Hand-over after my visit to a home-goods brand that sells only through its own web shop. They want a robot vacuum cleaner that also mops, for flats with hard floors, low rugs and pets. Plan on 100,000 a year.

**In the home**
- It must turn round between chair legs 400 mm apart and pass under furniture 95 mm off the floor.
- Dry mass is 3.5 kg at most.
- It drives at 0.2 m/s or more and crosses door sills of 12 mm.
- It sweeps dust from along skirtings, stops at stairs, and turns back from anything that resists with 5 N.
- It holds at least 0.3 L of dust and 0.3 L of water. One filling should keep the cloth damp for a whole run, and nothing may drip once it is parked.

**Power**
- Their cordless range runs on 14.4 V. A charge must last 1 hour at normal suction, and the draw at full power is 55 W at most.
- It uses their present dock: 19 V, 0.6 A, two contacts 76 mm apart and 50 mm from the dock's stop wall, sprung between 5 and 15 mm above the floor. Recharging takes 6 hours at most.

**Parcels and returns**
- Parcels get dropped from 800 mm. Nothing may break or come loose.
- Most returns are for hair, worn brushes and tired batteries. Customers must be able to change brushes, filter, cloth and battery at home, with a cross-head screwdriver at most.
- Anything that opens must take a 14 N push at its edge.

IEC 60335-2-2 applies, and UN 38.3 for the battery.

We would build it as a mid-sized appliance maker: press shop, machining, plastics and rubber moulding, sheet metal, painting, board assembly and final assembly, with regular suppliers of castings, motors, pumps, cells, textiles, springs and fasteners.

## Design

**What the gaps and sills ask for**

The 400 mm gap decides the plan. A round body with two driven wheels on its centre line turns on the spot. I draw it at 340 mm diameter. With the bumper out, the foremost point lies 177.4 mm from the centre, so it sweeps a circle of 355 mm. Moving the axle 40 mm back would leave more room for a bin, but the nose would then sweep 2 × 217 = 435 mm and jam between the chair legs.

The 95 mm decides how it finds its way. The highest point is the finger arch on the lid, at 82.4 mm. A rotating range finder some 20 mm tall on top would bring it to 102. I therefore use a gyroscope, wheel encoders and infrared eyes behind the bumper, and accept a less exact map.

The loads follow from mass. I budget 3.1 kg dry, or 3.45 kg with water: 34 N, about 17 N per wheel. A 66 mm wheel is as large as fits: with 1.6 mm of air and a 2.4 mm hood it reaches 70 mm, and the deck's underside is at 71.5. On a 12 mm sill its lever about the edge is 25.5 mm, so each wheel needs 17 N × 25.5 mm = 0.43 N m.

**Two containers in one circle**

Dust and water both want the rear. One drawer for both would put dust beside water and make the customer pull out the dirt to refill. I give the rear rim to the tank, which slides out backward, and put the bin ahead of it, between the wheels, lifted out upward under a large lid. The bin has a sump that reaches down to the chassis floor. That gives about 0.35 L under the filter's mesh: 157 × 69 × 28 mm in the sump and 157 × 20 × 16 mm behind it. The tank's room is 97 cm² × 4.13 cm, less 47 cm³ for the latch pocket: 0.35 L.

The roller lies 31 mm ahead of the axle. Battery and blower sit side by side ahead of it, to balance the tank, and the caster is at the front. Air goes from the roller into the bin, up through mesh and pleated paper, forward through a duct over the roller into the blower, then through the body and out of twelve slots under the tank, over floor that is already clean.

**Wheels that follow the floor**

Each wheel hangs on an arm that is also its gear case, 57.2 mm from pivot to axle. It drops 25 degrees, or 24 mm. The motor lies on the pivot, so its lead only twists. The spring pulls with 17.5 N at 29.5 mm, which presses the tyre down with 17.5 × 29.5 / 57.2 = 9 N. I estimate at least 11 N on each wheel, so the arms should stay on their upper stops and hold the roller's height.

Three spur stages give 58.8:1. From 5,000 rpm that is 85 rpm and 0.29 m/s; if the motor sags by a fifth under load, 0.23 m/s remain. Stall torque is 17 mN m × 58.8 × 0.7 = 0.7 N m, above the 0.43 needed. The last gear then sees 0.7 N m / 18.4 mm = 38 N, about 28 MPa at the tooth root over 5.6 mm of face. Nylon and acetal gears alternate in this train. The axle runs in two ball bearings.

**Brushes and hair**

The roller turns at about 1,200 rpm through 7.7:1. Tufts bear on the floor by 1.2 mm and two silicone blades by 0.7 mm. A floating brush head would follow rugs better, but needs a moving air seal; I fix the housing and let the bristles give. The guard comes off its four snap hooks, and the roller lifts out with its idle bearing.

Two side brushes, geared 40:1, reach at least 5 mm past the bumper's flank. Each is held by one cross-head screw.

**Water**

A wick fed by gravity is simplest, but its flow follows the water level and goes on in the dock. I use a small diaphragm pump with four nozzles above the cloth. The tank's outlet lies 6 mm above its floor, so about 0.05 L stays behind; at 40 ml/min the pump need run only an eighth of the time to spread the other 0.3 L over an hour. A slit valve shuts the tank when it is pulled out.

**Power**

Four 18650 cells in series give 14.4 V × 2.6 Ah = 37 Wh. I estimate 25 to 33 W at normal suction, so 68 minutes at worst. Eight cells would run longer, but at the dock's 11.4 W they need 75 / 11.4 = 6.6 hours before any loss. Four need 3.3 hours, perhaps 5 with losses and the final taper.

The main board lies flat above battery and blower with all its plugs but the battery's round the edge. Leads run along the wheel hoods, above the water path. The slide switch cuts the battery from all drives.

**How the pieces are made**

At 100,000 a year nearly everything structural is injection moulded, with walls of about 2 mm in small pieces and 2.5 in the large shells, and 0.7 degrees of draft, or 0.55 where a wall is deep. Chassis and gear cases are ABS. Top shell, lid and bumper are PC-ABS, for the parcel drops. Bin and tank are clear polycarbonate, so that their contents show.  The roller's core is a sawn extrusion, drilled for its tufts; axles and caster stem are cold headed; the charging pads are stamped brass; flat seals are die-cut. Motors, blower, pump, pack, bearings and switches are bought.

The lid's hinges are polycarbonate. A 14 N push at 0.23 m gives 3.2 N m, or 1.6 N m per hinge. The neck is 7 mm deep; taken as 8.6 mm wide throughout, as it is at its finger slots, it sees about 23 MPa, or 46 if one hinge took it all; polycarbonate yields at about 60. A harder push tips the robot: 34 N × 0.124 m / 0.3 m is also 14 N. Squeezed O-rings keep the lid open.

**Building and opening it**

Gearboxes, roller and tank are built first. The chassis then takes the caster from below, and pump, roller housing, wheel modules under their hoods, side drives, blower, duct and boards from above. The top goes on with lid and bumper and is held by six screws from below. Roller, guard, side brushes and mop follow from underneath, and the bin last. The battery has its own door with three screws, which opens once the roller guard is off.

**Check against the brief**

- 400 mm gap: met, 355 swept by the body; the side bristles reach further and bend.
- 95 mm height: met, 82.4.
- 3.5 kg: met on the 3.1 kg budget; first samples to be weighed.
- 0.2 m/s: met, 0.23 even with the sag.
- 12 mm sill: to be tested. The bumper strip clears 16.2 mm and the torque suffices, but a smooth edge asks for a grip of 1.2, which the tyre's blocks must find. TPU alone gives less, so if they don't hook on, they must be deeper or the tyre softer.
- Low rugs: to be tested, and only with the mop taken off, as nothing lifts it; the buyer must be asked whether that will do.
- Skirtings: to be tested. The bristles pass the flank by at least 5 mm, so the robot must follow the wall that closely.
- Stairs: to be tested. Four sensors look down, all ahead of the axle; reversing is blind. The controller therefore backs only over floor it has just crossed, and the manual warns the customer to keep the dock well away from stairs; otherwise the robot can back over a stair's edge onto someone below. That hazard stays open until sensors behind the axle are added; the model has none yet.
- 5 N touch: to be tested; I expect 2 to 4.5 N over 3.5 mm of travel.
- Water: met with the tank filled to the brim, 0.35 L, of which the pump reaches 0.3. Its wall bears no fill mark: one at about 0.25 L upright would stand at only 13 mm × 82 cm² = 0.11 L upside down, as the tank is filled through its base. The customer simply pours until the water stands in the hole. Dust: to be tested; 0.35 L fit under the mesh, but only 0.15 L of that lies below the inlet.
- Damp for a whole run: to be tested. The water lasts, but four nozzles within 90 mm must wet a cloth nearly 250 mm wide; if its ends stay dry, the nozzles must be spread. No drip when parked: to be tested, since the pump's own valves must hold the tank's head. They open in that very direction, so they must stay shut against some 53 mm of water, or the outlet hose needs a spring-loaded valve.
- 14.4 V: met. 1 hour: to be tested against the estimated draw; at 55 W the pack lasts only 41 minutes. 55 W limit: to be tested.
- Dock: met; the pads lie 76 mm apart, 9.5 mm up, and cover the 50 mm position with the bumper in or out, with 2 mm to spare at the tightest. 6 hours: to be tested.
- 800 mm drop: to be tested; some short ribs keep sharp inside corners, which must be rounded before the tools are cut.
- Home repair: met. Roller, filter and cloth need no tool, each side brush one cross-head screw, the battery three.
- 14 N push: met in the hinge neck; its weld, the deck's edge and the bin cover's hinge are to be tested.
- IEC 60335-2-2 and UN 38.3: to be tested.

Two weak spots remain. A full tank brings the centre of mass close to the axle, so the caster carries little; its load must be worked out from the weighed samples, and if it is too small, the nose needs ballast. And the caster's stem runs dry, so on very slippery floors it may skid before it swivels; if so, it needs an acetal bush.

design.py (build123d, millimetres) builds the pieces and their assembly, and ends with product, the parts list, where each made piece names the folder of its shop programs. Its other words: bodies: what moves as one, the first standing still; joins: how the copies of a body hold; joints: a tree, each at 0 in the pose drawn; stops: copies that meet at the end of a range; couples: gears, screws, belts and cables; followers: pushed along until they touch; rolls: how it runs on the floor; springs: their two ends; cables: drawn only; order: each copy with the way it comes from, and how far; show: about six seconds of the product at work; along: threaded on before the wire is fixed; bends: pressed aside as the other moves; limbs: a latch, tab or flap that bends as part of its piece; yearly: how many are made in a year; spec: the ratings, loads, sizes and flows of such a product; drives: what moves each axis. Part 1 of 5:

FILE: design.py
"""Robot vacuum cleaner with mop. The bumper points to +y, the water tank to -y; the lid stands open."""
import math

from build123d import *


# ---- Moulding and screws
WALL, SHELL = 2, 2.5  # of small pieces, and of the large shells
RIB = 1.4
DRAFT, LEAST_DRAFT = 0.7, 0.55
SHUT_OFF = 4  # the lean of an edge along which one half of a mould shuts on the other
COVE, SHELL_COVE = WALL / 2, SHELL / 2  # the radius of inside corners
SCREW_PILOT, SCREW_CLEAR, BOSS_D = 2.35, 3.2, 6.4  # for 2.9 mm thread-forming screws
SMALL_PILOT, SMALL_CLEAR, SMALL_BOSS_D = 1.8, 2.5, 4.8  # for 2.2 mm thread-forming screws
SWITCH_PILOT, SWITCH_PEG_D = 1.35, 1.9  # a microswitch sits on a peg and a 1.7 mm screw
DIRECTOR_W, DIRECTOR_H = 0.8, 0.4  # the ridge that melts in an ultrasonic weld; the halves are drawn as they lie before it does

# ---- Body
BODY_R = 170
SKIRT_Z, SHOULDER_Z, RIM_Z, RIM_R = 17, 71, 77.6, 159.6
DECK_Z, LEDGE_Z = 74, 70
DECK_UNDER, LEDGE_UNDER = DECK_Z - SHELL, LEDGE_Z - SHELL
DECK_FRONT_R, DECK_FRONT_Y, LEDGE_R = 146, 64, 158
SEAM_Y = 1.5  # where the side walls end
OVAL_Y, OVAL_Z, OVAL_L, OVAL_H = -90.5, 46, 23, 13  # as seen from the side
FINGER_DISH_W, FINGER_DISH_Y, FINGER_DISH_DEPTH = 35, 27, 4
DECK_SLIT_X, DECK_SLIT_Y = 61.5, 13
TOWERS = [(122, -93), (156, -18), (90, 118)]  # and their mirror images
TOWER_Z = 60

# ---- Lid, ridge and pod
LID_R, LID_EDGE_Y, LID_UNDER, LID_TOP = 158.8, 60.5, 74.8, 77.4
LID_OPEN, LID_MOST = 81, 100
LIFT_R, LIFT_H, LIFT_SLOPE = 35, 5, 16  # the arch at the rear edge, under which a finger lifts the lid
PIVOT_Y, PIVOT_Z, HINGE_PIN_D, HINGE_PIN_L = 70, 71.5, 2.5, 20
HINGE_X, HINGE_W, HINGE_R = 93, 13, (14, 21)
HINGE_PLATE_W, HINGE_PLATE_Y, HINGE_RECESS = 26, (40, 56.5), 1.5  # the plate sinks into the deck when the lid is shut
HINGE_TILT, FINGER_GAP, FINGER_GAP_AT, FINGER_ROOT_R = 42, 2.2, 2.6, 17
HINGE_LUG_R, HINGE_CHEEK = 25, HINGE_W / 2 + 0.4
RING_BORE, RING_CORD, RING_GAP = 4, 1.5, 1.2  # O-rings, squeezed by a fifth, brake the lid with 0.2 N m
RIDGE_Y, RIDGE_Z = 61.6, 78.6
POD_Y, POD_D, POD_W, POD_Z = 76, 54, 76, 81.8
BUTTON_Y, BUTTON_L, BUTTON_W = 83, 26, 19
PANEL_SCREWS = [(40, 136), (112, 84)]
POD_SCREW = (19, POD_Y)
SLIDER_X, PORT_X, CONTROL_Y = 64, -62, 52
SLIDER_L, SLIDER_W, SLIDER_TRAVEL = 19, 10, 4
PORT_L, PORT_W = 24, 9

# ---- Bumper
BUMPER_TRAVEL, BUMPER_END_Y, BUMPER_Z = 3.5, 3.5, 18
CUSHION_END_Y = 23.5  # its ends lean for the mould
WINDOW_Z, WINDOW_END = (34, 68.5), 3  # its ends lie so many degrees ahead of the axles
BUMPER_PEG, BUMPER_PEG_D = (137.5, 71.5), 3.6
BUMPER_FLOAT, BUMPER_SWING = 1.4, 0.7  # a knock on a flank swings it about the far peg: the slots' room for that, outward and lengthwise
BUMPER_RAMP_Z, BUMPER_RAMP = (26, 36), 5.5  # the foot of each spring's rib pushes the spring back as the top goes on
BUMPER_SPRING_X, BUMPER_SPRING_Y, BUMPER_SPRING_Z = 30, (138, 160.5), 41.5
BUMPER_SWITCH_X, BUMPER_SWITCH_Y, BUMPER_SWITCH_Z, BUMPER_RIB_Y = 84, 131.9, 26, 140.85
BUMPER_SWITCH_AT = (BUMPER_SWITCH_X - 3.7, BUMPER_SWITCH_Y)  # the rib stays on the lever as the bumper swings
STRIP_R, STRIP_T, STRIP_ANGLES = 169, 1.8, (14, 52, 90, 128, 166)  # sills up to 16 pass under it
EYE_ANGLES, EYE_Z, MULLION_W = (64, 90, 116), (44.5, 55.5), 1.6
EYE_ASIDE, EYE_HOOD_L, LENS_PITCH, LENS_Z = 4.7, 5.2, 5.2, 2

# ---- Dust bin
BIN_X, BIN_Y, BIN_Z = 81.5, (-90.5, 4.5), (24, 70)
BIN_WALL, BIN_FLANGE = 2.4, 1.5
BIN_GATE, GATE_POCKET_D, GATE_POCKET_DEPTH = (0, sum(BIN_Y) / 2), 10, 0.7  # a pocket in the chassis clears the vestige of the bin's gate
SUMP_Y, SUMP_Z = -69.5, 12.5  # ahead of the water channel the bin reaches down to the chassis's floor: 0.35 L under the mesh
WEDGE_X, WEDGE_W, WEDGE_RAMP = (60, 72), 2, 12  # ribs low in the well and lugs high on the bin press it onto its gaskets
WEDGE_Z = (31, 61)
BIN_OPENS, BIN_LIFT = 270, 180  # lifted out, the bin lets its cover fold back against its side
WELL_X, WELL_Y, WELL_TOP = 82.6, (-93.2, 7), 66
OPENING_X, OPENING_Y = 88.6, (-93.6, 7.8)
BIN_HINGE_X, BIN_HINGE_Y, BIN_KNUCKLE_D, BIN_PIN_D, BIN_PIN_L = 85.6, (-71, -15), 4.6, 2, 12
CATCH_X, CATCH_T, CATCH_ROOT_Y, CATCH_BARB_Y, CATCH_Z = -84.5, 1.6, -58, (-44, -38), 68.5
CATCH_GUARDS_Y = (-68, -31)
COVER_TOP, COVER_UNDER = DECK_Z - 0.2, DECK_Z - 2
COVER_LIP_W, COVER_LIP_L = 30, 5
COVER_SEAL_T, COVER_SEAL_Z = 2, BIN_Z[1] + 1.45  # its thickness, and the floor of its channel
INLET_X, INLET_Z = 48, (28, 40)
GASKET_W, GASKET_T = 3.5, 3
OUTLET_X, OUTLET_Z = (-70, -22), (56, 63)
FILTER_Z, FILTER_TOP, PLEAT_PITCH = 43, 64, 3.5
FILTER_SEAL_Z, FILTER_SEAL_T, FILTER_REBATE, FILTER_GAP = (45, 51), 1, 0.8, 0.55  # the gap clears the vestige of the frame's gate
MAGNET_X, MAGNET_L, MAGNET_H, MAGNET_T = 25, 10, 5, 1  # a reed sensor outside the well tells that bin and filter are in
REED_L, REED_W, REED_Z = 14, 3, 59.5
TOOL_OUTLINE = [(-33, -56), (18, -56), (31, -32), (-33, -32)]
TOOL_BRISTLE_L, TOOL_Z, TOOL_EYE = 14, 70.4, (-27, -37)
TOOL_CLIP_X, TOOL_CLIP_W, TOOL_CLIP_Z, TOOL_NIB = -5, 10, 62.4, 0.24  # a deeper nib would not strip from the mould
FLAG_PIVOT, FLAG_T, FLAG_TOE, FLAG_DROP = (-66.5, -21, 67.2), 1.8, (-77.2, -4.5), 30
FLAG_ARM_X, FLAG_ARM_W = (-60.2, -49), 8
RELEASE_W, RELEASE_Y, RELEASE_TRAVEL = 42, (-111, -93.6), 2.5
RELEASE_SPRING_Z, BIN_LUG_Z, BIN_LUG_RAMP = 64.6, 60.6, 13  # the lug's ramp pushes the release back as the bin goes in
RELEASE_RAIL_X, RELEASE_RAIL_Y, RELEASE_RAIL_Z, RELEASE_RAIL_W = 14, -99, DECK_UNDER - 4.1, 2.2  # two rails carry it close to its nose
RELEASE_STOP_X, RELEASE_STOP_Y, RELEASE_STOP_Z = (22.6, 25.4), (-111.5, -108.5), 64  # lugs in the chassis hold it against its spring

# ---- Water tank
TANK_X, TANK_Y, TANK_Z, TANK_WALL = 130.5, -106, (18, 63.5), 2.2
TANK_SEAM_Z = 20
TANK_NOTCH_X, TANK_NOTCH_Y = 26, -122
LATCH_W, LATCH_Z, LATCH_TRAVEL = 42, 35.5, 3
LATCH_POCKET_X, LATCH_POCKET_Y, LATCH_POCKET_Z = 23, -140, 31.5
LATCH_RAIL_Y, LATCH_POST_Y, LATCH_FORK_Z = -164, -146.2, (42, 44)
LATCH_RAMP_Y = -157  # the hook's lead-in starts here
FILL_AT, FILL_D = (-42, -132), 17
GRIP_X, GRIP_Y, GRIP_DEPTH, PIMPLE_AT = (22, 50), (-155, -145), 3, (74, -131)
VENT_AT = (60, -128)
VALVE_X, VALVE_Z = -99, 26
VALVE_D, VALVE_SEAT_D, VALVE_SEAT_DEPTH = 7, 10, 0.9  # its flange takes the push of the coupling

# ---- Chassis
FLOOR_Z, FLOOR_TOP, FLAT_R = 10, 12.5, 142
FLANGE_R, FLANGE_Z = 165, 18.2
FENCE_R, FENCE_TOP, FENCE_END = (161.4, 164.2), 61.5, -18  # the inner wall behind the bumper
BAY_Y, BAY_OPEN_X = -105.7, 66
BATTERY_X, BATTERY_Y, BATTERY_Z, BATTERY_TOP, BATTERY_W = (4, 76), (67, 106), 12.7, 51.5, 37.4
DOOR_SCREWS = [(24, 111.5), (60, 111.5), (40, 62)]
BATTERY_LEAD_AT, BATTERY_LEAD_D, CONTACT_BODY = (66, 98), 13, (12, 9)  # both holes pass the lead's plug
HOLLOW_Y, COVER_SCREWS = -72.7, [(-70, -77.5), (70, -77.5)]  # the water channel lies under the rear of the well
CHANNEL_Y, NOZZLES_X, ELBOW_X, HOSE_Z = -83, (-45, -15, 15, 45), -55, 19.3
CHANNEL_Z = FLOOR_TOP + 1.2
PUMP_AT, PUMP_W, PUMP_HEAD_H = (VALVE_X, CHANNEL_Y), 17, 19
PUMP_SCREW = (VALVE_X - 11.8, CHANNEL_Y)
COUPLING_FLANGE_D, COUPLING_FLANGE_T, COUPLING_SEAT_Y = 6, 1.2, BAY_Y + 1.35
EXHAUST_X, EXHAUST_W, EXHAUST_TOP = (6, 16, 31, 41, 51, 61), 8.4, 17.6  # the air leaves to the rear under the tank, over floor that is clean
SPEAKER_AT = (98, -86)
PAD_AT, PAD_L, PAD_FACE_L, PAD_W, PAD_T, PAD_TAB_W, PAD_TAB_H = (38, 124), 20, 16.8, 11, 0.5, 4, 7
CLIFFS = [(54, 141.5, -21), (141.5, 60.5, -67)]  # x, y and heading
CLIFF_WINDOW_Z, CLIFF_TOP, CLIFF_EYE_X, CLIFF_SCREW_X, CLIFF_PLUG_X = 19, 28.8, 3.7, 11, -10.5
MOP_R, MOP_Y, MOP_Z, MOP_PEG = 130, (-116, -44), 4, (94, -56)
MOP_HOOK, MOP_HOOK_Z = (72, -100, 1), 17  # x, y and the way that the barb points
TAPES, TAPE_L, TAPE_W, TAPE_T = [(-60, -56), (60, -56), (0, -104)], 80, 16, 0.8  # hook and loop, each half so thick
HOOK_W, HOOK_T, HOOK_BARB = 10.5, 1.4, 0.85
LEAD_X, LEAD_GUIDE_Y = 102, -6  # where the leads run along the wheel hoods
BOARD_X, BOARD_Y, BOARD_Z, BOARD_T = 84, (46.5, 118), 56, 1.6
BOARD_SCREWS = [(-80, 59), (80, 59), (-80, 114), (80, 114), (-3, 72)]
SIDE_PLUGS_Y, FRONT_PLUGS_X = (79, 90, 97.5, 106), (44, 56)  # wheel, pump or loudspeaker, side brush, cliff; cliff, bumper
BATTERY_PLUG_X, ROLLER_PLUG_X, BLOWER_PLUG_X, PAD_PLUG_X = 55, 28, -17, 27.25
SENSOR_R, SENSOR_ANGLE, SENSOR_Z = (138, 157), 30, 45
SENSOR_SCREW = (22.6, 146)
WALL_EYE_R, WALL_EYE_ANGLE, WALL_EYE_HEADING = 156, 31, 10  # it looks out of the right flank, to follow walls
WALL_BOARD_X, WALL_BOARD_Y, WALL_SCREW, WALL_PLUG_X = (-20, 0), (-6.5, 14.5), (-4, 11), -14
WALL_LEAD_X, REED_LEAD_X = 67, 8

# ---- Drive wheels
WHEEL_D, TYRE_W, TRACK, HUB_D = 66, 16, 234, 56
AXLE_Z, HUB_H, HUB_BORE_D, HUB_BORE_L = WHEEL_D / 2, 14, 5, 11.1
ARM_X, ARM_H, ARM_DROP = 128, 14, 25
PINION, FIRST_WHEEL = (0.5, 12, 0.3), (0.5, 46, -0.3)  # module, teeth, profile shift
SECOND_PINION, SECOND_WHEEL = (0.6, 13, 0.3), (0.6, 52, -0.3)
THIRD_PINION, THIRD_WHEEL = (0.8, 12, 0.3), (0.8, 46, -0.3)
WHEEL_TRAIN = [(PINION, FIRST_WHEEL), (SECOND_PINION, SECOND_WHEEL), (THIRD_PINION, THIRD_WHEEL)]
ARM_ENDS_D = (31, 44)
ARM_SCREWS = [(12, 14.2), (12, -14.2), (44, 17.7), (44, -17.7)]
SLEEVE_D, TRUNNION_D, SADDLE_X = 29, 8, (119, 122)
LUG_AT = (-6, 29.5)
HOOD_X, HOOD_Y, HOOD_ROOF = (107, 146.5), (-73.6, 35), 56
HOOD_WALL = 2.4
HOOD_SCREWS = [(101, -22), (139, 41.5), (135, -80)]
SPRING_X, SPRING_POST_Y = 143, 28
DROP_SWITCH_AT = (132, -48.6)
TRIP_R, TRIP_ANGLE, TRIP_D, TRIP_L = 28.5, 113.5, 3.6, 6.5  # a finger on the lug meets the switch in the last 3 mm of the drop
MOTOR_D, MOTOR_L, MOTOR_SCREW_X = 24.4, 30.8, 8.5
GEAR_PIN_D, GEAR_PIN_SEAT, BEARING_LIP = 2, 1.98, 1.2

# ---- Side brushes
SIDE_AT, SIDE_HEADING, SIDE_Z, SIDE_H = (107, 97), 107, 21, 13
BRUSH_PINION, BRUSH_WHEEL = (0.7, 12, 0.3), (0.7, 33, -0.3)  # coarse enough to stall the motor
SIDE_TRAIN = [(PINION, FIRST_WHEEL), (PINION, FIRST_WHEEL), (BRUSH_PINION, BRUSH_WHEEL)]
SIDE_W, SIDE_WALL, SIDE_EAR_Y = 29, 1.6, 18
PIN_SLOT_PLAY = 0.5  # the cover sits on one gear pin; its slot for the other takes up the scatter of their distance
BRUSH_Z, BRUSH_ARM_R, BRUSH_R, BRUSH_DROOP = 5.5, 22, 72, 8  # the tips pass the bumper by 5, and the floor bends them up by 3.6
TUFT_Z, TUFT_TIP_R = 4.95, 1.6

# ---- Roller
ROLLER_Y, ROLLER_Z, CORE_D, CORE_L = 31, 19.5, 18, 146
ROLLER_R, BLADE_R = ROLLER_Z + 1.2, ROLLER_Z + 0.7  # tufts and blades bear on the floor by so much
CHAMBER_X, CHAMBER_R, IDLE_POCKET_X, IDLE_CAP = 80, 21.5, -89, 12
ROLLER_PINION, ROLLER_WHEEL = (0.6, 12, 0.3), (0.6, 40, -0.3)
ROLLER_SECOND, ROLLER_IDLER, ROLLER_OUTPUT = (0.6, 13, 0), (0.6, 16, 0), (0.6, 30, 0)
ROLLER_TRAIN = [(ROLLER_PINION, ROLLER_WHEEL), (ROLLER_SECOND, ROLLER_IDLER), (ROLLER_IDLER, ROLLER_OUTPUT)]
ROLLER_CASE_X, ROLLER_CASE_H, ROLLER_EAR = 83, 12.5, (90, 19.5, 24)
ROLLER_CASE_SCREWS = [(-9.5, 0), (29.5, 10.4), (29.5, -10.4)]
ROLLER_MOTOR_SCREW_Y = 8
HOUSING_SCREWS = [(-72, 57.2), (20, 57.2), (-87, 17), (-87, 45)]
IDLER_PIN_D, IDLER_PIN_L, IDLER_BUSH_D, IDLER_BUSH_L, IDLER_W = 3, 12, 5, 4, 4.8
GUARD_BAR_X, TUFT_PITCH = 24, 8
TUFTS_X = [range(-68, 69, TUFT_PITCH), [x for x in range(-64, 65, TUFT_PITCH) if abs(x) != GUARD_BAR_X]]  # each row sweeps the gaps of the other
BLADE_T, BLADE_FOOT_W, BLADE_FOOT_R = 1.5, 3.2, (6.2, 7.5)  # the blades slide endwise into T-slots
LIP_Y, LIP_SLOT, MOUTH_W = ROLLER_Y - 21.5, 1.2, 38  # the scraper lip is squeezed into its slot
GUARD_SOLE_Z, GUARD_TOE_Z, GUARD_RAMP_Y = 5.5, 9.2, (51.5, 62)
GUARD_Z, GUARD_Y, GUARD_HOOKS, GUARD_HOOK_Z = 7.5, (1, 57.5), [(58, 57.5, 1), (91, 1, -1)], 21

# ---- Blower and caster
BLOWER_AT, BLOWER_D, BLOWER_Z, BLOWER_EYE_D, BLOWER_SEAT_D = (-42, 92), 66, (14.5, 41.5), 26, 46
DUCT_Y, DUCT_Z, DUCT_TOP, DUCT_SCREWS = 11.3, 43.5, 53.5, [(-79, 78), (-5, 106)]
CASTER_Y, CASTER_TRAIL, CASTER_ROLLER_D, CASTER_D, CASTER_SEAT_Z = 131, 7, 18, 32, 30
CASTER_BORE_L, CASTER_THRUST_D, CASTER_THRUST_H = 14, 6, 0.5  # the stem's bearing, and the collar on which the fork swivels
CASTER_FOOT_Z, CASTER_FOOT_R, CASTER_WAIST_Z, CASTER_PIN_L = 3.2, 9.6, 13.2, 18
CASTER_ARCH_W, CASTER_ARCH_Z = 16.5, 17  # the fork's skirt is open behind the roller


# ================================================================ sketches
def rect(x0, x1, y0, y1, radius=0):
    with BuildSketch() as sketch:
        with Locations(((x0 + x1) / 2, (y0 + y1) / 2)):
            Rectangle(abs(x1 - x0), abs(y1 - y0))
        if radius:
            fillet(sketch.vertices(), radius)
    return sketch.sketch


def pad(length, width, at=(0, 0), radius=0):
    return rect(at[0] - length / 2, at[0] + length / 2, at[1] - width / 2, at[1] + width / 2, radius)


def discs(diameter, *places):
    with BuildSketch() as sketch:
        with Locations(*(places or [(0, 0)])):
            Circle(diameter / 2)
    return sketch.sketch


def ring(outer, inner, *places):
    return discs(outer, *places) - discs(inner, *places)


def oval(length, width, at=(0, 0), angle=0):
    with BuildSketch() as sketch:
        with Locations(at):
            SlotOverall(length, width, rotation=angle)
    return sketch.sketch


def web(start, end, width):
    """A strip that ties a boss to its neighbour."""
    (x0, y0), (x1, y1) = start, end
    return Pos(x0, y0) * Rot(0, 0, math.degrees(math.atan2(y1 - y0, x1 - x0))) * rect(0, math.dist(start, end), -width / 2, width / 2)


def outline(*points):
    """A closed outline. A third number rounds that corner."""
    with BuildSketch() as sketch:
        Polygon(*[p[:2] for p in points], align=None)
        for x, y, radius in (p for p in points if len(p) == 3):
            fillet(sketch.vertices().sort_by_distance((x, y, 0))[0], radius)
    return sketch.sketch


def rounded(shape, radius, *corners):
    with BuildSketch() as sketch:
        add(shape)
        fillet([sketch.vertices().sort_by_distance((*c, 0))[0] for c in corners] or sketch.vertices(), radius)
    return sketch.sketch


def grown(shape, amount):
    with BuildSketch() as sketch:
        add(shape)
        offset(amount=amount, kind=Kind.ARC if amount > 0 else Kind.INTERSECTION)
    return sketch.sketch


def link(x0, d0, x1, d1):
    """Two circles on the x axis, joined by their tangents."""
    sine = (d0 - d1) / 2 / (x1 - x0)
    side = [(x + d / 2 * sine, d / 2 * math.sqrt(1 - sine**2)) for x, d in ((x0, d0), (x1, d1))]
    with BuildSketch() as sketch:
        with BuildLine():
            Line(*side)
            ThreePointArc(side[1], (x1 + d1 / 2, 0), (side[1][0], -side[1][1]))
            Line(*[(x, -y) for x, y in side])
            ThreePointArc(side[0], (x0 - d0 / 2, 0), (side[0][0], -side[0][1]))
        make_face()
    return sketch.sketch


def teeth(gear):
    """A spur gear of 20 degrees, one tooth on +x; each tooth is 0.1 module thin for backlash."""
    module, count, shift = gear
    pressure, pitch = math.radians(20), module * count / 2
    base, tip, root = pitch * math.cos(pressure), pitch + module * (0.9 + shift), pitch - module * (1.2 - shift)
    involute = lambda a: math.tan(a) - a
    half = lambda r: math.degrees((math.pi / 2 + 2 * shift * math.tan(pressure) - 0.1) / count + involute(pressure) - involute(math.acos(min(base / r, 1))))
    foot = base if base > root + 0.1 else root
    flank = [(r, half(r)) for r in (foot, (foot + tip) / 2, tip)]
    step = 360 / count
    with BuildSketch() as sketch:
        with BuildLine():
            for middle in (k * step for k in range(count)):
                for side in (-1, 1):
                    ThreePointArc(*[polar(r, middle + side * a) for r, a in flank])
                    if foot > root:
                        Line(polar(root, middle + side * half(foot)), polar(foot, middle + side * half(foot)))
                Line(polar(tip, middle - half(tip)), polar(tip, middle + half(tip)))
                Line(polar(root, middle + half(foot)), polar(root, middle + step - half(foot)))
        make_face()
    return sketch.sketch


def polar(radius, angle):
    return radius * math.cos(math.radians(angle)), radius * math.sin(math.radians(angle))


def pairs(*places):
    """Each place, and its mirror image on the left."""
    return [(side * x, *rest) for x, *rest in places for side in (1, -1)]


def both(*sketches):
    """Each sketch, and its mirror image on the left."""
    return [s for sketch in sketches for s in (sketch, sketch.mirror(Plane.YZ))]


def shafts(train):
    """Where the shafts of a straight gear train lie, from the motor on."""
    places = [0]
    for (module, small, _), (_, large, _) in train:
        places.append(places[-1] + module * (small + large) / 2)
    return places


def clocking(train):
    """The angle at which each shaft's teeth fall into the gaps of the one before."""
    angles = [0]
    for (_, small, _), (_, large, _) in train:
        angles.append(180 + 180 / large - angles[-1] * small / large)
    return angles


WHEEL_SHAFTS, SIDE_SHAFTS, ROLLER_SHAFTS = shafts(WHEEL_TRAIN), shafts(SIDE_TRAIN), shafts(ROLLER_TRAIN)
ARM_L, SIDE_L, ROLLER_CASE_L = WHEEL_SHAFTS[-1], SIDE_SHAFTS[-1], ROLLER_SHAFTS[-1]


# ================================================================ features
def drafted(sketches, start, end, draft=DRAFT, on=Plane.XY):
    """Sketches extruded from one level to another, narrowing by the draft on the way."""
    way, bodies = math.copysign(1, end - start), []
    for sketch in sketches if isinstance(sketches, list) else [sketches]:
        for face in sketch.faces():
            body = extrude(face, abs(end - start), dir=(0, 0, way), mode=Mode.PRIVATE).solid()
            if draft:
                sides = [f for f in body.faces() if abs(f.normal_at().Z) < 0.01]
                body = body.draft(sides, Plane((0, 0, 0), z_dir=(0, 0, way)), draft)
            bodies.append(on.location * Pos(0, 0, start) * body)
    return bodies


def rise(sketches, start, end, draft=DRAFT, on=Plane.XY):
    """Adds a wall, rib or boss that grows from start to end."""
    add(drafted(sketches, start, end, draft, on))


def sink(sketches, start, end, draft=DRAFT, on=Plane.XY):
    """Cuts a pocket that is open at start and ends at end."""
    add(drafted(sketches, start, end, draft, on), mode=Mode.SUBTRACT)


def level_edges(level, select=Select.ALL):
    """The edges of the piece being built that lie at one height."""
    return edges(select).filter_by(lambda edge: all(abs((edge @ t).Z - level) < 0.01 for t in (0, 0.5, 1)))


def cup(sketch, start, end, radius, draft=DRAFT):
    """The outside of a cup or the room in it: drafted from its mouth at start to a floor with rounded edges."""
    with BuildPart() as body:
        rise(sketch, start, end, draft)
        fillet(level_edges(end), radius)
    return body.part


def bore(diameter, places, start, end, on=Plane.XY):
    sink(discs(diameter, *places), start, end, 0, on)


def core_out(diameter, places, start, end):
    """A deep hole, with the least draft that frees its pin."""
    sink(discs(diameter, *places), start, end, LEAST_DRAFT)


def director(inner_edge, tip):
    """An energy director round an outline, from its root up to its tip."""
    return drafted(grown(inner_edge, DIRECTOR_W) - inner_edge, tip - DIRECTOR_H, tip, 40)


def turned(section, at=(0, 0), arc=360, start=0):
    """A section (radius, height) revolved about an upright axis."""
    return Pos(*at) * Rot(0, 0, start) * revolve(Plane.XZ * section, Axis.Z, arc, mode=Mode.PRIVATE)


def spin(*points, at=(0, 0), mode=Mode.ADD):
    add(turned(outline(*points), at), mode=mode)


def flat(sketch, thickness):
    with BuildPart() as part:
        extrude(sketch, thickness, dir=(0, 0, 1))
    return part.part


def lathed(*points):
    with BuildPart() as part:
        spin(*points)
    return part.part


def mirrored(piece, about=Plane.YZ):
    with BuildPart() as part:
        add(mirror(piece, about, mode=Mode.PRIVATE))
    return part.part


# ================================================================ top shell, lid and controls
def deck_outline():
    rear = discs(2 * RIM_R + 2) & rect(-200, 200, -200, SEAM_Y)
    nose = discs(2 * DECK_FRONT_R) & rect(-200, 200, 0, DECK_FRONT_Y)
    return rear + nose + outline((-RIM_R + 2, SEAM_Y), (RIM_R - 2, SEAM_Y), (DECK_FRONT_R - 2, 18), (-DECK_FRONT_R + 2, 18))


def pod_outline():
    eye = discs(POD_D, (0, POD_Y)) + rect(-POD_W / 2, POD_W / 2, RIDGE_Y, POD_Y + 8)
    return rounded(eye, 16, *pairs((POD_D / 2 - 4, RIDGE_Y), (POD_D / 2, POD_Y + 8)))


def hinge_plate(grow=0):
    return rect(HINGE_X - HINGE_PLATE_W / 2 - grow, HINGE_X + HINGE_PLATE_W / 2 + grow, HINGE_PLATE_Y[0] - grow, HINGE_PLATE_Y[1] + grow)


def side_oval(grow=0):
    return oval(OVAL_L + 2 * grow, OVAL_H + 2 * grow, (OVAL_Y, OVAL_Z))


RIM = [(BODY_R - 0.6, SHOULDER_Z), (BODY_R - 3.4, RIM_Z - 1, 7), (RIM_R + 0.4, RIM_Z, 0.6)]
WALL_INSIDE = [(RIM_R + 2, DECK_UNDER), (RIM_R + 2.2, RIM_Z - 2.5), (BODY_R - 4.9, RIM_Z - 3.2, 3), (BODY_R - 0.6 - SHELL, SHOULDER_Z - 1), (BODY_R - SHELL, SKIRT_Z)]


def tank_opening(top=TANK_Z[1] + 0.4):
    return drafted(rect(-TANK_X - 1.1, TANK_X + 1.1, -200, -90), SKIRT_Z - 1, top)[0]


def make_top_shell():
    wall = outline((BODY_R, SKIRT_Z), *RIM, (RIM_R, DECK_Z), (RIM_R, DECK_UNDER), *WALL_INSIDE)
    opening = rect(-OPENING_X, OPENING_X, *OPENING_Y, 3)
    with BuildPart() as shell:
        # deck, and the lower ledge under bumper and front panel
        rise(deck_outline() & rect(-200, 200, SEAM_Y - SHELL, 200), LEDGE_UNDER, DECK_Z)
        rise(discs(2 * LEDGE_R) & rect(-200, 200, SEAM_Y - SHELL, 200), LEDGE_UNDER, LEDGE_Z, 0)
        sink(grown(deck_outline(), -SHELL), LEDGE_UNDER, DECK_UNDER)
        rise(deck_outline() & rect(-200, 200, -200, SEAM_Y), DECK_UNDER, DECK_Z, 0)
        add(turned(outline((LEDGE_R - 1.8, LEDGE_UNDER), (LEDGE_R - 1.6, 62), (LEDGE_R - 0.2, 62), (LEDGE_R, LEDGE_UNDER)), arc=172, start=4))
        # side and rear wall with its rim, open for the tank
        rear = turned(wall, arc=190, start=175) - drafted(rect(-200, 200, SEAM_Y, 50), 80, SKIRT_Z - 1)
        add(rear - tank_opening())
        for side in (1, -1):
            add(drafted(side_oval() - side_oval(-1), side * BODY_R, side * TANK_X, 0, Plane.YZ)[0] - drafted(discs(2 * BODY_R - 1.9), 0, 80, 0), mode=Mode.SUBTRACT)
        roof = [rect(x - RIB / 2, x + RIB / 2, -math.sqrt((RIM_R - 1) ** 2 - x**2), TANK_Y - 1) for x in (34, 70, 100)]
        rise(both(*roof), DECK_UNDER, TANK_Z[1] + 0.4)
        rise(both(*[rect(OPENING_X + 1, math.sqrt((RIM_R - 1) ** 2 - y**2), y - RIB / 2, y + RIB / 2) for y in (-48, -66, -84)]), DECK_UNDER, DECK_UNDER - 4)
        rise(both(*[rect(x - RIB / 2, x + RIB / 2, BOARD_Y[1] + 14, math.sqrt((LEDGE_R - 1) ** 2 - x**2)) for x in (10, 30, 52)]), LEDGE_UNDER, LEDGE_UNDER - 4)
        sink(rect(ROLLER_CASE_X - 42, ROLLER_CASE_X + 1, ROLLER_Y - 7, ROLLER_Y + 7, 2), DECK_UNDER, DECK_UNDER + 0.7, 0)  # clears the roller's motor
        # collar round the bin, and the finger dish ahead of it
        rise(grown(opening, 2.2), DECK_UNDER, WELL_TOP + 0.2)
        rise(both(grown(opening, 2.1) & rect(WELL_X + 2.6, 200, -200, 200)), WELL_TOP + 0.2, WELL_TOP - 1, 0)
        dish = rect(-FINGER_DISH_W / 2, FINGER_DISH_W / 2, 0, FINGER_DISH_Y, 4)
        rise(grown(dish, 1.2), DECK_UNDER, DECK_Z - FINGER_DISH_DEPTH - 1.8, 25)
        sink(dish, DECK_Z, DECK_Z - FINGER_DISH_DEPTH, 25)
        sink(opening, DECK_Z, WELL_TOP + 0.6)
        sink(rect(-WELL_X - 2.6, WELL_X + 2.6, OPENING_Y[0] + 0.1, OPENING_Y[1] - 0.1), WELL_TOP + 1, WELL_TOP - 2, 0)
        sink(both(rect(DECK_SLIT_X - 0.6, DECK_SLIT_X + 0.6, OPENING_Y[1] - 1, DECK_SLIT_Y)), DECK_Z, DECK_Z - 1, 0)
        # windows for the release, the slider, the service port and the hinges
        sink(rect(-RELEASE_W / 2 - 0.8, RELEASE_W / 2 + 0.8, RELEASE_Y[0], OPENING_Y[0] + 1), WELL_TOP, DECK_UNDER, 0)
        sink(Pos(0, -RELEASE_TRAVEL - 0.3) * release_outline(0.3) + release_outline(0.3), DECK_Z, DECK_UNDER, 0)
        sink(oval(SLIDER_L + SLIDER_TRAVEL + 0.6, SLIDER_W + 0.6, (SLIDER_X, CONTROL_Y)), DECK_Z, DECK_UNDER, 0)
        sink(oval(PORT_L + 0.4, PORT_W + 0.4, (PORT_X, CONTROL_Y)), DECK_Z, DECK_Z - 0.8, 0)
        sink(oval(PORT_L - 8, PORT_W - 2, (PORT_X, CONTROL_Y)), DECK_Z, DECK_UNDER, 0)
        rise(both(pad(HINGE_PIN_L + 4, 7, (HINGE_X, PIVOT_Y), 1)), LEDGE_Z, PIVOT_Z + 1.2, 0)
        rise(both(hinge_plate(2) & rect(HINGE_X - HINGE_PLATE_W / 2 + 0.3, 200, 0, 200)), DECK_UNDER, DECK_UNDER - HINGE_RECESS, 0)
        sink(both(hinge_plate(0.4)), DECK_Z, DECK_Z - HINGE_RECESS, 0)
        sink(both(rect(HINGE_X - HINGE_CHEEK - 0.05, HINGE_X + HINGE_CHEEK + 0.05, PIVOT_Y - HINGE_R[1] - 0.7, PIVOT_Y + 5.5)), DECK_Z, LEDGE_UNDER)
        seat = discs(HINGE_PIN_D, (PIVOT_Y, PIVOT_Z)) + pad(HINGE_PIN_D, 2, (PIVOT_Y, PIVOT_Z + 1))
        for x in (HINGE_X, -HINGE_X):
            sink(seat, x - HINGE_PIN_L / 2 - 0.1, x + HINGE_PIN_L / 2 + 0.1, 0, Plane.YZ)
        # pegs for the bumper, the button's guide, screw bosses
        rise(discs(BUMPER_PEG_D, *pairs(BUMPER_PEG)), LEDGE_Z, LEDGE_Z + 2.5, 0)
        bore(4.5, [(0, BUTTON_Y)], LEDGE_Z, LEDGE_UNDER)
        bore(SCREW_CLEAR, pairs(*PANEL_SCREWS), LEDGE_Z, LEDGE_UNDER)
        bore(SCREW_CLEAR, pairs(POD_SCREW), LEDGE_Z, LEDGE_UNDER)
        for places, top in ((pairs(*TOWERS[:2]), DECK_UNDER), (pairs(TOWERS[2]), LEDGE_UNDER)):
            rise(discs(BOSS_D, *places), top, TOWER_Z)
            core_out(SCREW_PILOT, places, TOWER_Z, top + 0.4)
    return shell.part


def make_front_panel():
    under = LID_TOP - SHELL
    ridge = outline((RIDGE_Y, DECK_Z + 0.2), (RIDGE_Y + 0.3, DECK_Z + 1.6), (RIDGE_Y + 3.4, RIDGE_Z, 6), (PIVOT_Y + 4, RIDGE_Z, 12), (PIVOT_Y + 10, LID_TOP), (200, LID_TOP),
                    (200, LEDGE_Z + 2.6), (DECK_FRONT_Y + 0.4, LEDGE_Z + 2.6), (DECK_FRONT_Y + 0.3, DECK_Z + 0.2))
    hollow = outline((RIDGE_Y + 2, DECK_Z - 3), (RIDGE_Y + 2.1, DECK_Z + 1), (RIDGE_Y + 4.2, RIDGE_Z - WALL, 3), (PIVOT_Y + 4, RIDGE_Z - WALL), (PIVOT_Y + 10, under), (200, under), (200, DECK_Z - 3))
    with BuildPart() as panel:
        rise(ridge, -LID_R, LID_R, 0, Plane.YZ)
        add(drafted(discs(2 * LID_R), LEDGE_Z + 2, RIDGE_Z + 1), mode=Mode.INTERSECT)
        add(drafted(hollow, -LID_R, LID_R, 0, Plane.YZ)[0] & drafted(discs(2 * LID_R - 3.6), DECK_Z - 3, RIDGE_Z)[0], mode=Mode.SUBTRACT)
        sink(grown(pod_outline(), 0.2), RIDGE_Z + 1, LEDGE_Z + 2)
        caps = [pad(2.4, 6, (HINGE_X + side * (HINGE_PIN_L / 2 - 1.6), PIVOT_Y)) for side in (1, -1)]
        rise(both(*caps), RIDGE_Z - 1.5, PIVOT_Z + HINGE_PIN_D / 2)  # they hold the hinge pins down
        rise(discs(BOSS_D - 0.4, *pairs(*PANEL_SCREWS)), under, LEDGE_Z)
        core_out(SCREW_PILOT, pairs(*PANEL_SCREWS), LEDGE_Z, under + 1.2)
    return panel.part


def dome(drop):
    """What lies under the pod's crown, lowered by drop."""
    top, reach = POD_Z - drop, POD_D / 2 + 3
    with BuildSketch(Plane.YZ) as section:
        with BuildLine():
            ThreePointArc((POD_Y - reach, top - 5), (POD_Y, top), (POD_Y + reach, top - 5))
            Polyline((POD_Y + reach, top - 5), (POD_Y + reach, 50), (POD_Y - reach, 50), (POD_Y - reach, top - 5))
        make_face()
    axis = Axis((0, 0, POD_Z - 260), (0, 1, 0))
    return revolve(section.sketch.rotate(axis, -15), axis, 30, mode=Mode.PRIVATE)


def button_outline(gap=0):
    return oval(BUTTON_L + 2 * gap, BUTTON_W + 2 * gap, (0, BUTTON_Y), 90)


def make_pod():
    foot = DECK_Z + 0.2
    with BuildPart() as pod:
        rise(pod_outline(), foot, POD_Z + 1, 3)
        add(dome(0), mode=Mode.INTERSECT)
        fillet(pod.faces().sort_by(SortBy.AREA).filter_by(GeomType.PLANE, reverse=True)[-1].edges(), 1)
        add(drafted(grown(pod_outline(), -1.7), foot, POD_Z, 3)[0] & dome(1.8), mode=Mode.SUBTRACT)
        add([boss & dome(1) for boss in drafted(discs(BOSS_D - 0.2, *pairs(POD_SCREW)), POD_Z, LEDGE_Z)])
        core_out(SCREW_PILOT, pairs(POD_SCREW), LEDGE_Z, POD_Z - 2.6)
        sink(button_outline(0.3), POD_Z + 1, foot)
    return pod.part


def make_start_button():
    flange, stem_end = DECK_Z + 1.6, BOARD_Z + BOARD_T + 5
    with BuildPart() as button:
        rise(button_outline(), flange, POD_Z + 1)
        add(dome(0), mode=Mode.INTERSECT)
        add(drafted(button_outline(1.2), flange, POD_Z)[0] & dome(2.25))
        add(drafted(button_outline(-1.4), flange, POD_Z)[0] & dome(1.5), mode=Mode.SUBTRACT)
        add(drafted(discs(4.2, (0, BUTTON_Y)), POD_Z, stem_end, LEAST_DRAFT)[0] & dome(1))
    return button.part


def make_power_slider():
    flange = DECK_UNDER - 0.2
    with BuildPart() as slider:
        rise(pad(SLIDER_L + 2 * SLIDER_TRAVEL + 1, SLIDER_W + 2.4, radius=2), flange, flange - 1.4, 0)
        rise(oval(SLIDER_L, SLIDER_W), flange, DECK_Z - 0.2, 0)
        rise(pad(2.4, SLIDER_W - 1.6, radius=0.8), DECK_Z - 0.2, LID_UNDER - 0.1, 10)
        rise(pad(7, 6, radius=0.6), flange - 1.4, BOARD_Z + BOARD_T + 8.1)
        sink(pad(4.04, 3.04), BOARD_Z + BOARD_T + 8.1, BOARD_Z + BOARD_T + 12, LEAST_DRAFT)  # takes the switch's lever
    return slider.part


def make_port_cover():
    with BuildPart() as cover:
        rise(oval(PORT_L, PORT_W), DECK_Z - 0.8, DECK_Z + 0.1, 0)
        rise(oval(PORT_L - 7.6, PORT_W - 1.6), DECK_Z - 0.8, DECK_UNDER - 1, 0)
        sink(oval(PORT_L - 10.4, PORT_W - 4.4), DECK_UNDER - 1, DECK_Z - 1, 0)
    return cover.part


def lift_arch(inset=0):
    """A cylinder that rises out of the lid toward its rear edge."""
    crown = Pos(0, -LID_R, LID_TOP + LIFT_H) * Rot(90 - LIFT_SLOPE, 0, 0)
    return drafted(discs(2 * (LIFT_R - inset), (0, -LIFT_R)), -40, 30, 0, Plane(crown))[0]


def make_lid():
    """Drawn shut."""
    plan = rounded(discs(2 * LID_R) & rect(-200, 200, -200, LID_EDGE_Y), 1.5, *pairs((LID_R, LID_EDGE_Y)))
    with BuildPart() as lid:
        rise(plan - grown(pod_outline(), 2.6), LID_UNDER, LID_TOP, 1.5)
        fillet(lid.faces().sort_by(Axis.Z)[-1].edges().sort_by(SortBy.LENGTH)[-1:], 0.5)
        add(turned(outline((LID_R - 1.8, LID_UNDER), (LID_R - 1.6, DECK_Z), (LID_R - 0.3, DECK_Z), (LID_R - 0.1, LID_UNDER)), arc=180, start=180))
        add(lift_arch() & drafted(discs(2 * LID_R - 0.1), LID_UNDER + 0.5, LID_TOP + LIFT_H, 3)[0])
        add(lift_arch(LID_TOP - LID_UNDER), mode=Mode.SUBTRACT)
        rise(both(hinge_plate(1.4) - hinge_plate(0.1)), LID_UNDER, DECK_Z + 0.2, 0)  # they locate the hinges for welding
        rise(discs(6, *pairs((130, 47))), LID_UNDER, DECK_Z, 15)  # rests
    return lid.part


def finger_gaps():
    """The two slots that leave three fingers on a hinge."""
    slots = drafted([pad(25, FINGER_GAP, (-1, side * FINGER_GAP_AT)) for side in (1, -1)], -HINGE_R[1] - 2, -10, DRAFT, Plane.YZ)
    return [slot - drafted(discs(2 * FINGER_ROOT_R), -HINGE_W, HINGE_W, 0) for slot in slots]


def make_hinge():
    """A gooseneck about its pin, its fingers toward -x. Its lug meets the deck from below when the lid is wide open."""
    (inner, outer), plate, to_lug = HINGE_R, LID_UNDER - PIVOT_Z, Rot(0, 0, 180 + LID_MOST)
    stop = PIVOT_Z - DECK_UNDER + HINGE_RECESS
    arm = outline((0, -1.5), (inner + 1, -3.1), (outer - 1, stop), (HINGE_LUG_R, stop), (HINGE_LUG_R, stop + 2.8), (outer, stop + 3.2), (inner + 1, 2), (0, 0.6))
    sector = rect(-30, 0, -30, plate - 1) + to_lug * rect(0, 30, -10, stop + 0.2)
    neck = (ring(2 * outer, 2 * inner) & sector) + to_lug * arm + discs(9)
    foot = rect(HINGE_PLATE_Y[0] - PIVOT_Y, HINGE_PLATE_Y[1] - PIVOT_Y, DECK_Z - HINGE_RECESS + 0.15 - PIVOT_Z, plate)
    with BuildPart() as hinge:
        for side in (1, -1):
            rise(Rot(0, 0, -HINGE_TILT) * neck, 0, side * HINGE_W / 2)
            rise(Rot(0, 0, -HINGE_TILT) * foot, 0, side * HINGE_PLATE_W / 2, LEAST_DRAFT)
            core_out(HINGE_PIN_D + 0.35, [(0, 0)], side * HINGE_W / 2, 0)
            bore(RING_BORE + 2 * RING_CORD - 0.1, [(0, 0)], side * HINGE_W / 2, side * (HINGE_CHEEK - RING_GAP))
        add(finger_gaps(), mode=Mode.SUBTRACT)
    return hinge.part


# ================================================================ bumper
BUMPER_FLANGE_Z = LEDGE_Z + 0.3
BUMPER_INSIDE = [(RIM_R + 2, BUMPER_FLANGE_Z), (RIM_R + 2.2, RIM_Z - 2.5), (BODY_R - 5.7, RIM_Z - 3.2, 2), (BODY_R - 2.5 - SHELL, WINDOW_Z[1]), (BODY_R - 2.1 - SHELL, WINDOW_Z[0] - 2),
                 (BODY_R - 0.8, WINDOW_Z[0] - 4.5), (BODY_R - 0.6, BUMPER_Z)]
WINDOW_SEAT = [(BODY_R - 0.1, WINDOW_Z[0] - 0.1), (BODY_R - 2.1, WINDOW_Z[0]), (BODY_R - 2.5, WINDOW_Z[1]), (BODY_R - 0.5, WINDOW_Z[1] + 0.1)]
CUSHION_SEAT = [(BODY_R + 1.9, BUMPER_Z + 0.5), (BODY_R + 1.72, WINDOW_Z[0] - 3.4)]


def bumper_ends():
    return drafted(rect(-200, 200, -200, BUMPER_END_Y), 80, BUMPER_Z - 3)


def window_tab(gap=0):
    """It centres the window in the bumper, and takes the gate."""
    return rect(-4 - gap, 4 + gap, BODY_R - 1.8 - gap, BODY_R - 0.2 + 10 * gap)


def eye_places():
    """Where the sensor boards look out: origin on the board's edge between the two lenses, x along the beam. The last is the wall board's."""
    top = SENSOR_Z + BOARD_T
    return [Rot(0, 0, a) * Pos(SENSOR_R[1], -EYE_ASIDE, top) for a in EYE_ANGLES] + [wall_board_place(top)]


def on_window(place):
    """Where a beam meets the inside of the window while the bumper is out."""
    beam = Plane(Pos(0, -BUMPER_TRAVEL, -place.position.Z) * place)
    near = beam.origin.dot(beam.x_dir)
    return beam.origin + beam.x_dir * (math.sqrt(near**2 + WINDOW_SEAT[1][0] ** 2 - beam.origin.length**2) - near)


def bumper_eyes():
    """A mullion parts each emitter from its receivers, right up to the window, whose reflection would blind them."""
    half, places = MULLION_W / 2, [on_window(place).X for place in eye_places()[:-1]]
    return drafted([rect(x + a, x + b, *EYE_Z, 1) for x in places for a, b in ((half, 6.5), (-half, -14))], -BODY_R - 5, -140, LEAST_DRAFT, Plane.XZ)


def wall_eye():
    half, at = MULLION_W / 2, on_window(eye_places()[-1])
    return drafted([rect(at.Y + side * half, at.Y + side * 6.5, *EYE_Z, 1) for side in (1, -1)], at.X + 10, at.X - 10, LEAST_DRAFT, Plane.YZ)


def make_bumper():
    """About its own centre, which is the body's when it is pressed in."""
    flange, lip = BUMPER_FLANGE_Z, RIM_R + 0.4
    section = outline((BODY_R + 1.9, BUMPER_Z), (BODY_R + 1.7, WINDOW_Z[0] - 2.6), *WINDOW_SEAT, *RIM[:2], (lip + 0.4, RIM_Z, 0.4), (lip, flange + WALL), (DECK_FRONT_R + 2.5, flange + WALL),
                      (DECK_FRONT_R + 2.5, flange), *BUMPER_INSIDE)
    bosses = [polar(STRIP_R, a) for a in STRIP_ANGLES]
    seat, (foot, knee) = BUMPER_SPRING_Y[1] - BUMPER_TRAVEL, BUMPER_RAMP_Z
    ramp = drafted(outline((seat, foot), (seat + BUMPER_RAMP + 0.5, foot), (seat, knee + 1)), -50, 50, 0, Plane.YZ)
    spring_ribs = [rib - ramp for rib in drafted(both(rect(BUMPER_SPRING_X - 1.6, BUMPER_SPRING_X + 1.6, seat, BODY_R)), RIM_Z - 1, foot, LEAST_DRAFT)]
    switch_ribs = drafted(both(rect(BUMPER_SWITCH_X - 1.2, BUMPER_SWITCH_X + 1.2, BUMPER_RIB_Y - BUMPER_TRAVEL, BODY_R)), RIM_Z - 1, BUMPER_SWITCH_Z, LEAST_DRAFT)
    inside = turned(outline((0, BUMPER_Z), (BODY_R - 3.2, BUMPER_Z), (BODY_R - 3.6, flange + 3), (RIM_R + 1.4, RIM_Z - 1.4), (RIM_R + 1.4, flange + 1), (0, flange + 1)))
    (x, y), r = BUMPER_PEG, BUMPER_PEG_D / 2
    with BuildPart() as bumper:
        add(turned(section, arc=180))
        add([turned(outline(*WINDOW_SEAT), arc=WINDOW_END - 0.05, start=start) for start in (0, 180.05 - WINDOW_END)])  # posts at the window's ends
        add(bumper_ends(), mode=Mode.SUBTRACT)
        sink(outline((-lip, 0), (lip, 0), (lip, 5), (DECK_FRONT_R, 22), (-DECK_FRONT_R, 22), (-lip, 5)) & discs(2 * lip - 0.2), flange, flange + WALL, 0)
        add([rib & inside for rib in spring_ribs + switch_ribs])
        rise(discs(SMALL_BOSS_D, *bosses), WINDOW_Z[0] - 1.5, BUMPER_Z)
        core_out(SMALL_PILOT, bosses, BUMPER_Z, BUMPER_Z + 10)
        sink(both(rect(x - r - 0.2, x + r + BUMPER_FLOAT, y - r - BUMPER_TRAVEL, y + r + BUMPER_SWING, r)), flange, flange + WALL, 0)
        add(bumper_eyes() + wall_eye(), mode=Mode.SUBTRACT)
        sink(window_tab(0.2), WINDOW_Z[0] + 1, WINDOW_Z[0] - 0.8, 0)  # with room for the gate's vestige
    return bumper.part


def make_infrared_window():
    with BuildPart() as window:
        add(turned(outline(*WINDOW_SEAT), arc=180 - 2 * WINDOW_END, start=WINDOW_END))
        rise(window_tab(), WINDOW_Z[0] + 1, WINDOW_Z[0] - 0.3, 0)
    return window.part


def cushion_ends():
    """The room ahead of the cushion's two ends, which lean forward."""
    return drafted(rect(-200, 200, CUSHION_END_Y, 200), BUMPER_Z, WINDOW_Z[0], SHUT_OFF)[0]


def make_bumper_cushion():
    section = outline(*CUSHION_SEAT, (BODY_R + 3.7, WINDOW_Z[0] - 5, 1), (BODY_R + 3.9, BUMPER_Z + 1.5, 1))
    with BuildPart() as cushion:
        add(turned(section, arc=180))
        add(cushion_ends(), mode=Mode.INTERSECT)
    return cushion.part

def make_bumper_strip():
    under = BUMPER_Z - STRIP_T
    with BuildPart() as strip:
        add(turned(outline((BODY_R - 10.5, BUMPER_Z), (BODY_R + 1.9, BUMPER_Z), (BODY_R + 1.87, under, 0.4), (BODY_R - 10.4, under)), arc=162, start=9))
        for place in [polar(STRIP_R, a) for a in STRIP_ANGLES]:
            spin((0, under), (2.1, under), (SMALL_CLEAR / 2, under + 2.1 - SMALL_CLEAR / 2), (SMALL_CLEAR / 2, BUMPER_Z), (0, BUMPER_Z), at=place, mode=Mode.SUBTRACT)  # countersunk
    return strip.part


# ================================================================ dust bin
def bin_outline(grow=0):
    return rect(-BIN_X - grow, BIN_X + grow, BIN_Y[0] - grow, BIN_Y[1] + grow, max(5 + grow, 1))


def inlet_outline(grow=0):
    return rect(-INLET_X - grow, INLET_X + grow, INLET_Z[0] - grow, INLET_Z[1] + grow, 2 + grow)


def outlet_outline(grow=0):
    return rect(OUTLET_X[0] - grow, OUTLET_X[1] + grow, OUTLET_Z[0] - grow, OUTLET_Z[1] + grow, 1 + grow)


def bin_taper(z):
    """How far the bin's walls have drawn in at a height."""
    return (BIN_Z[1] - z) * math.tan(math.radians(DRAFT))


def sump_outline(grow=0):
    return rect(-BIN_X - grow, BIN_X + grow, SUMP_Y - 0.6 - grow, BIN_Y[1] + grow, max(5 + grow, 1))


def wedges(x, section, root, tip):
    """Two ribs, mirror images, of a section (y, z) that lies between the bin and the rear wall of its well."""
    blades = drafted(both(rect(x - WEDGE_W / 2, x + WEDGE_W / 2, WELL_Y[0] - 3, BIN_Y[0] + 3)), root, tip, LEAST_DRAFT)
    return [blade & drafted(outline(*section), -WELL_X, WELL_X, 0, Plane.YZ)[0] for blade in blades]


def make_dust_bin():
    well_at = lambda z: WELL_Y[0] + (WELL_TOP - z) * math.tan(math.radians(LEAST_DRAFT))
    top, knee, back = BIN_Z[1], WEDGE_Z[1], BIN_Y[0] + 1
    with BuildPart() as tub:
        add([cup(bin_outline(), top, BIN_Z[0], 3), cup(sump_outline(), top, SUMP_Z, 3)])
        fillet(level_edges(BIN_Z[0]).filter_by(Axis.X).sort_by(Axis.Y)[-1], 0.8)  # the step down to the sump, clear of the step in the chassis
        rise(bin_outline(BIN_FLANGE), top, top - WALL, 0)
        add([cup(bin_outline(-BIN_WALL), top, BIN_Z[0] + BIN_WALL, COVE), cup(sump_outline(-BIN_WALL), top, SUMP_Z + BIN_WALL, COVE)], mode=Mode.SUBTRACT)
        for y in (-76, -43, -10):  # the filter rests on these
            rise(both(rect(BIN_X - 7, BIN_X - 1.8, y - 0.8, y + 0.8)), (SUMP_Z if y > SUMP_Y else BIN_Z[0]) + BIN_WALL, FILTER_Z, LEAST_DRAFT)
        add(wedges(WEDGE_X[1], [(back, top), (well_at(top), top), (well_at(knee), knee), (back, knee - WEDGE_RAMP)], top, knee - WEDGE_RAMP))
        eye = discs(BIN_KNUCKLE_D, (BIN_HINGE_X, BIN_Z[1])) + rect(BIN_X + 1, BIN_HINGE_X, BIN_Z[1] - WALL, BIN_Z[1]) - discs(BIN_PIN_D + 0.2, (BIN_HINGE_X, BIN_Z[1]))
        for y in BIN_HINGE_Y:
            for side in (1, -1):
                rise(eye, -y + side * 3.3, -y + side * BIN_PIN_L / 2, 0, Plane.XZ)
        rise(rect(CATCH_X + 0.3, -BIN_X - 1, CATCH_BARB_Y[0] - 2, CATCH_BARB_Y[1] + 2), BIN_Z[1], CATCH_Z + 0.1, 0)  # the cover's catch hooks under it
        lug = outline((BIN_Y[0] + 1, BIN_LUG_Z), (BIN_Y[0] - 2.2, BIN_LUG_Z - 0.05), (BIN_Y[0] - 2.2, BIN_LUG_Z - 0.8), (BIN_Y[0] + 1, BIN_LUG_Z - BIN_LUG_RAMP))
        rise(lug, -8, 8, 0, Plane.YZ)  # the release hooks over it
        sink([inlet_outline(), outlet_outline()], -BIN_Y[1] - 0.1, -BIN_Y[1] + 3.5, 0, Plane.XZ)
    return tub.part


def tool_tip():
    """The slanted end of the cleaning tool, where its bristles stand: origin at its middle, x outward."""
    (x0, y0), (x1, y1) = TOOL_OUTLINE[1:3]
    return Pos((x0 + x1) / 2, (y0 + y1) / 2) * Rot(0, 0, math.degrees(math.atan2(y1 - y0, x1 - x0)) - 90)


def tool_bed():
    bed = outline(*TOOL_OUTLINE) + tool_tip() * rect(-1, TOOL_BRISTLE_L, -12, 12)
    return grown(bed, 0.8)


def make_bin_cover():
    top, under = COVER_TOP, COVER_UNDER
    rear, front = TOOL_OUTLINE[0][1], TOOL_OUTLINE[2][1]
    recess = rect(TOOL_CLIP_X - 10.5, TOOL_CLIP_X + 10.5, front - 2.2, front + 7, 1.5)
    with BuildPart() as cover:
        rise(bin_outline(BIN_FLANGE), BIN_Z[1], top, 3)
        fillet(cover.faces().sort_by(Axis.Z)[-1].edges(), 1)
        sink(bin_outline(-0.1), BIN_Z[1], COVER_SEAL_Z, 0)
        sink(bin_outline(-BIN_WALL - 1), BIN_Z[1], under, 0)
        rise(bin_outline(-BIN_WALL - 0.3) - bin_outline(-BIN_WALL - 1.6), under, BIN_Z[1] - 1.5)  # lip inside the bin
        sink(bin_outline(-6) - bin_outline(-7.2), top, top - 0.4, 0)
        # the tool's bed: the tool hooks under a nib at the rear, and snaps past one on a leaf at the front
        rise(grown(tool_bed(), 1.6), under, TOOL_Z - 1.6)
        rise(grown(recess, 1.7), under, TOOL_CLIP_Z - 1.6)
        rise(grown(tool_bed(), 1.4), top, top + 0.8, 0)
        sink(tool_bed(), top + 0.8, TOOL_Z)
        sink(recess, top + 0.8, TOOL_CLIP_Z)
        for y, way, root, back in ((rear, -1, TOOL_Z, 1.6), (front, 1, TOOL_CLIP_Z, 1.2)):
            clip = ((-0.01 * (top - root), root), (0, top + 0.05), (-TOOL_NIB, top + 0.1), (-TOOL_NIB, top + 0.3), (0.4, top + 0.8), (back, top + 0.8), (back + 0.13, root))
            add(drafted(outline(*[(y + way * u, z) for u, z in clip]), -100, 100, 0, Plane.YZ)[0] & drafted(pad(TOOL_CLIP_W, 8, (TOOL_CLIP_X, y)), root, top + 1)[0])
        lips = [rect(-COVER_LIP_W / 2, COVER_LIP_W / 2, y + way * 0.5, y + way * COVER_LIP_L, 1) for y, way in zip(BIN_Y, (-1, 1))]
        rise(lips + [rect(CATCH_X - CATCH_T, -BIN_X - 0.5, y - 1.5, y + 1.5, 1) for y in CATCH_GUARDS_Y], under, top - 0.4, 0)  # finger lips, and guards beside the catch
        # two lugs for the flag, and the stop on which it hangs
        x, y, z = FLAG_PIVOT
        lug = discs(BIN_KNUCKLE_D, (y, z)) + outline((y - BIN_KNUCKLE_D / 2, z), (y + BIN_KNUCKLE_D / 2, z), (y + 2.4, under), (y - 2.4, under)) - discs(BIN_PIN_D + 0.2, (y, z))
        for side in (1, -1):
            add(drafted(lug, x + side * 3, x + side * 7, 0, Plane.YZ)[0] & drafted(pad(2.8, 8, (x + side * 4.65, y)), under, z - 3, LEAST_DRAFT)[0])
        heel = Vector(-FLAG_ARM_W / 2, FLAG_T / 2).rotate(Axis.Z, -FLAG_DROP)
        rise(discs(2.4, (sum(FLAG_ARM_X) / 2, y + heel.X)), under, z + heel.Y, 0)
        rise([pad(8, RIB, (x, y)) for x in (-50, 50) for y in (BIN_Y[0] + BIN_WALL + 1.3, BIN_Y[1] - BIN_WALL - 1.3)], under, FILTER_TOP + 0.2)  # they hold the filter down
        axis = (BIN_HINGE_X, BIN_Z[1])
        knuckle = discs(BIN_KNUCKLE_D, axis) + rect(BIN_X + 1, BIN_HINGE_X, BIN_Z[1], BIN_Z[1] + BIN_KNUCKLE_D / 2) - discs(BIN_PIN_D - 0.04, axis)
        for y in BIN_HINGE_Y:
            rise(knuckle, -y - 3, -y + 3, 0, Plane.XZ)
        # the catch: a blade along the left edge, bent outward at its free end
        foot = WELL_TOP + 0.8
        root = rect(CATCH_X - CATCH_T, -BIN_X - 1, CATCH_ROOT_Y - 6, CATCH_ROOT_Y)
        blade = rect(CATCH_X - CATCH_T, CATCH_X, CATCH_ROOT_Y - 6, CATCH_BARB_Y[1])
        rise(root, under, BIN_Z[1] + 0.2, 0)
        rise(blade, under, foot, LEAST_DRAFT)
        rise(root + blade + rect(CATCH_X - CATCH_T - 0.8, CATCH_X, *CATCH_BARB_Y), under, top - 0.8, 0)
        barb = outline((CATCH_X - 0.5, foot), (CATCH_X, foot), (CATCH_X + 1, CATCH_Z - 0.4), (CATCH_X + 1, CATCH_Z), (CATCH_X - 0.5, CATCH_Z))
        rise(barb, -CATCH_BARB_Y[0], -CATCH_BARB_Y[1] + 0.2, 0, Plane.XZ)
    return cover.part


def make_cover_seal():
    return flat(bin_outline(-0.2) - bin_outline(-BIN_WALL - 0.2), COVER_SEAL_T)


MAGNET_Y = BIN_Y[1] - BIN_WALL - 0.3 - MAGNET_T


def filter_notches():
    """For the outlet and for the magnet."""
    outlet = drafted(rect(OUTLET_X[0] - 0.3, OUTLET_X[1] + 0.3, BIN_Y[1] - 6, BIN_Y[1]), FILTER_TOP, OUTLET_Z[0], SHUT_OFF)[0]
    magnet = drafted(pad(MAGNET_L + 1, 6, (MAGNET_X, MAGNET_Y)), FILTER_TOP, FILTER_TOP - MAGNET_H, SHUT_OFF)[0]
    return [outlet, magnet & drafted(rect(-100, 100, MAGNET_Y - 0.1, 100), FILTER_TOP, FILTER_Z)[0]]
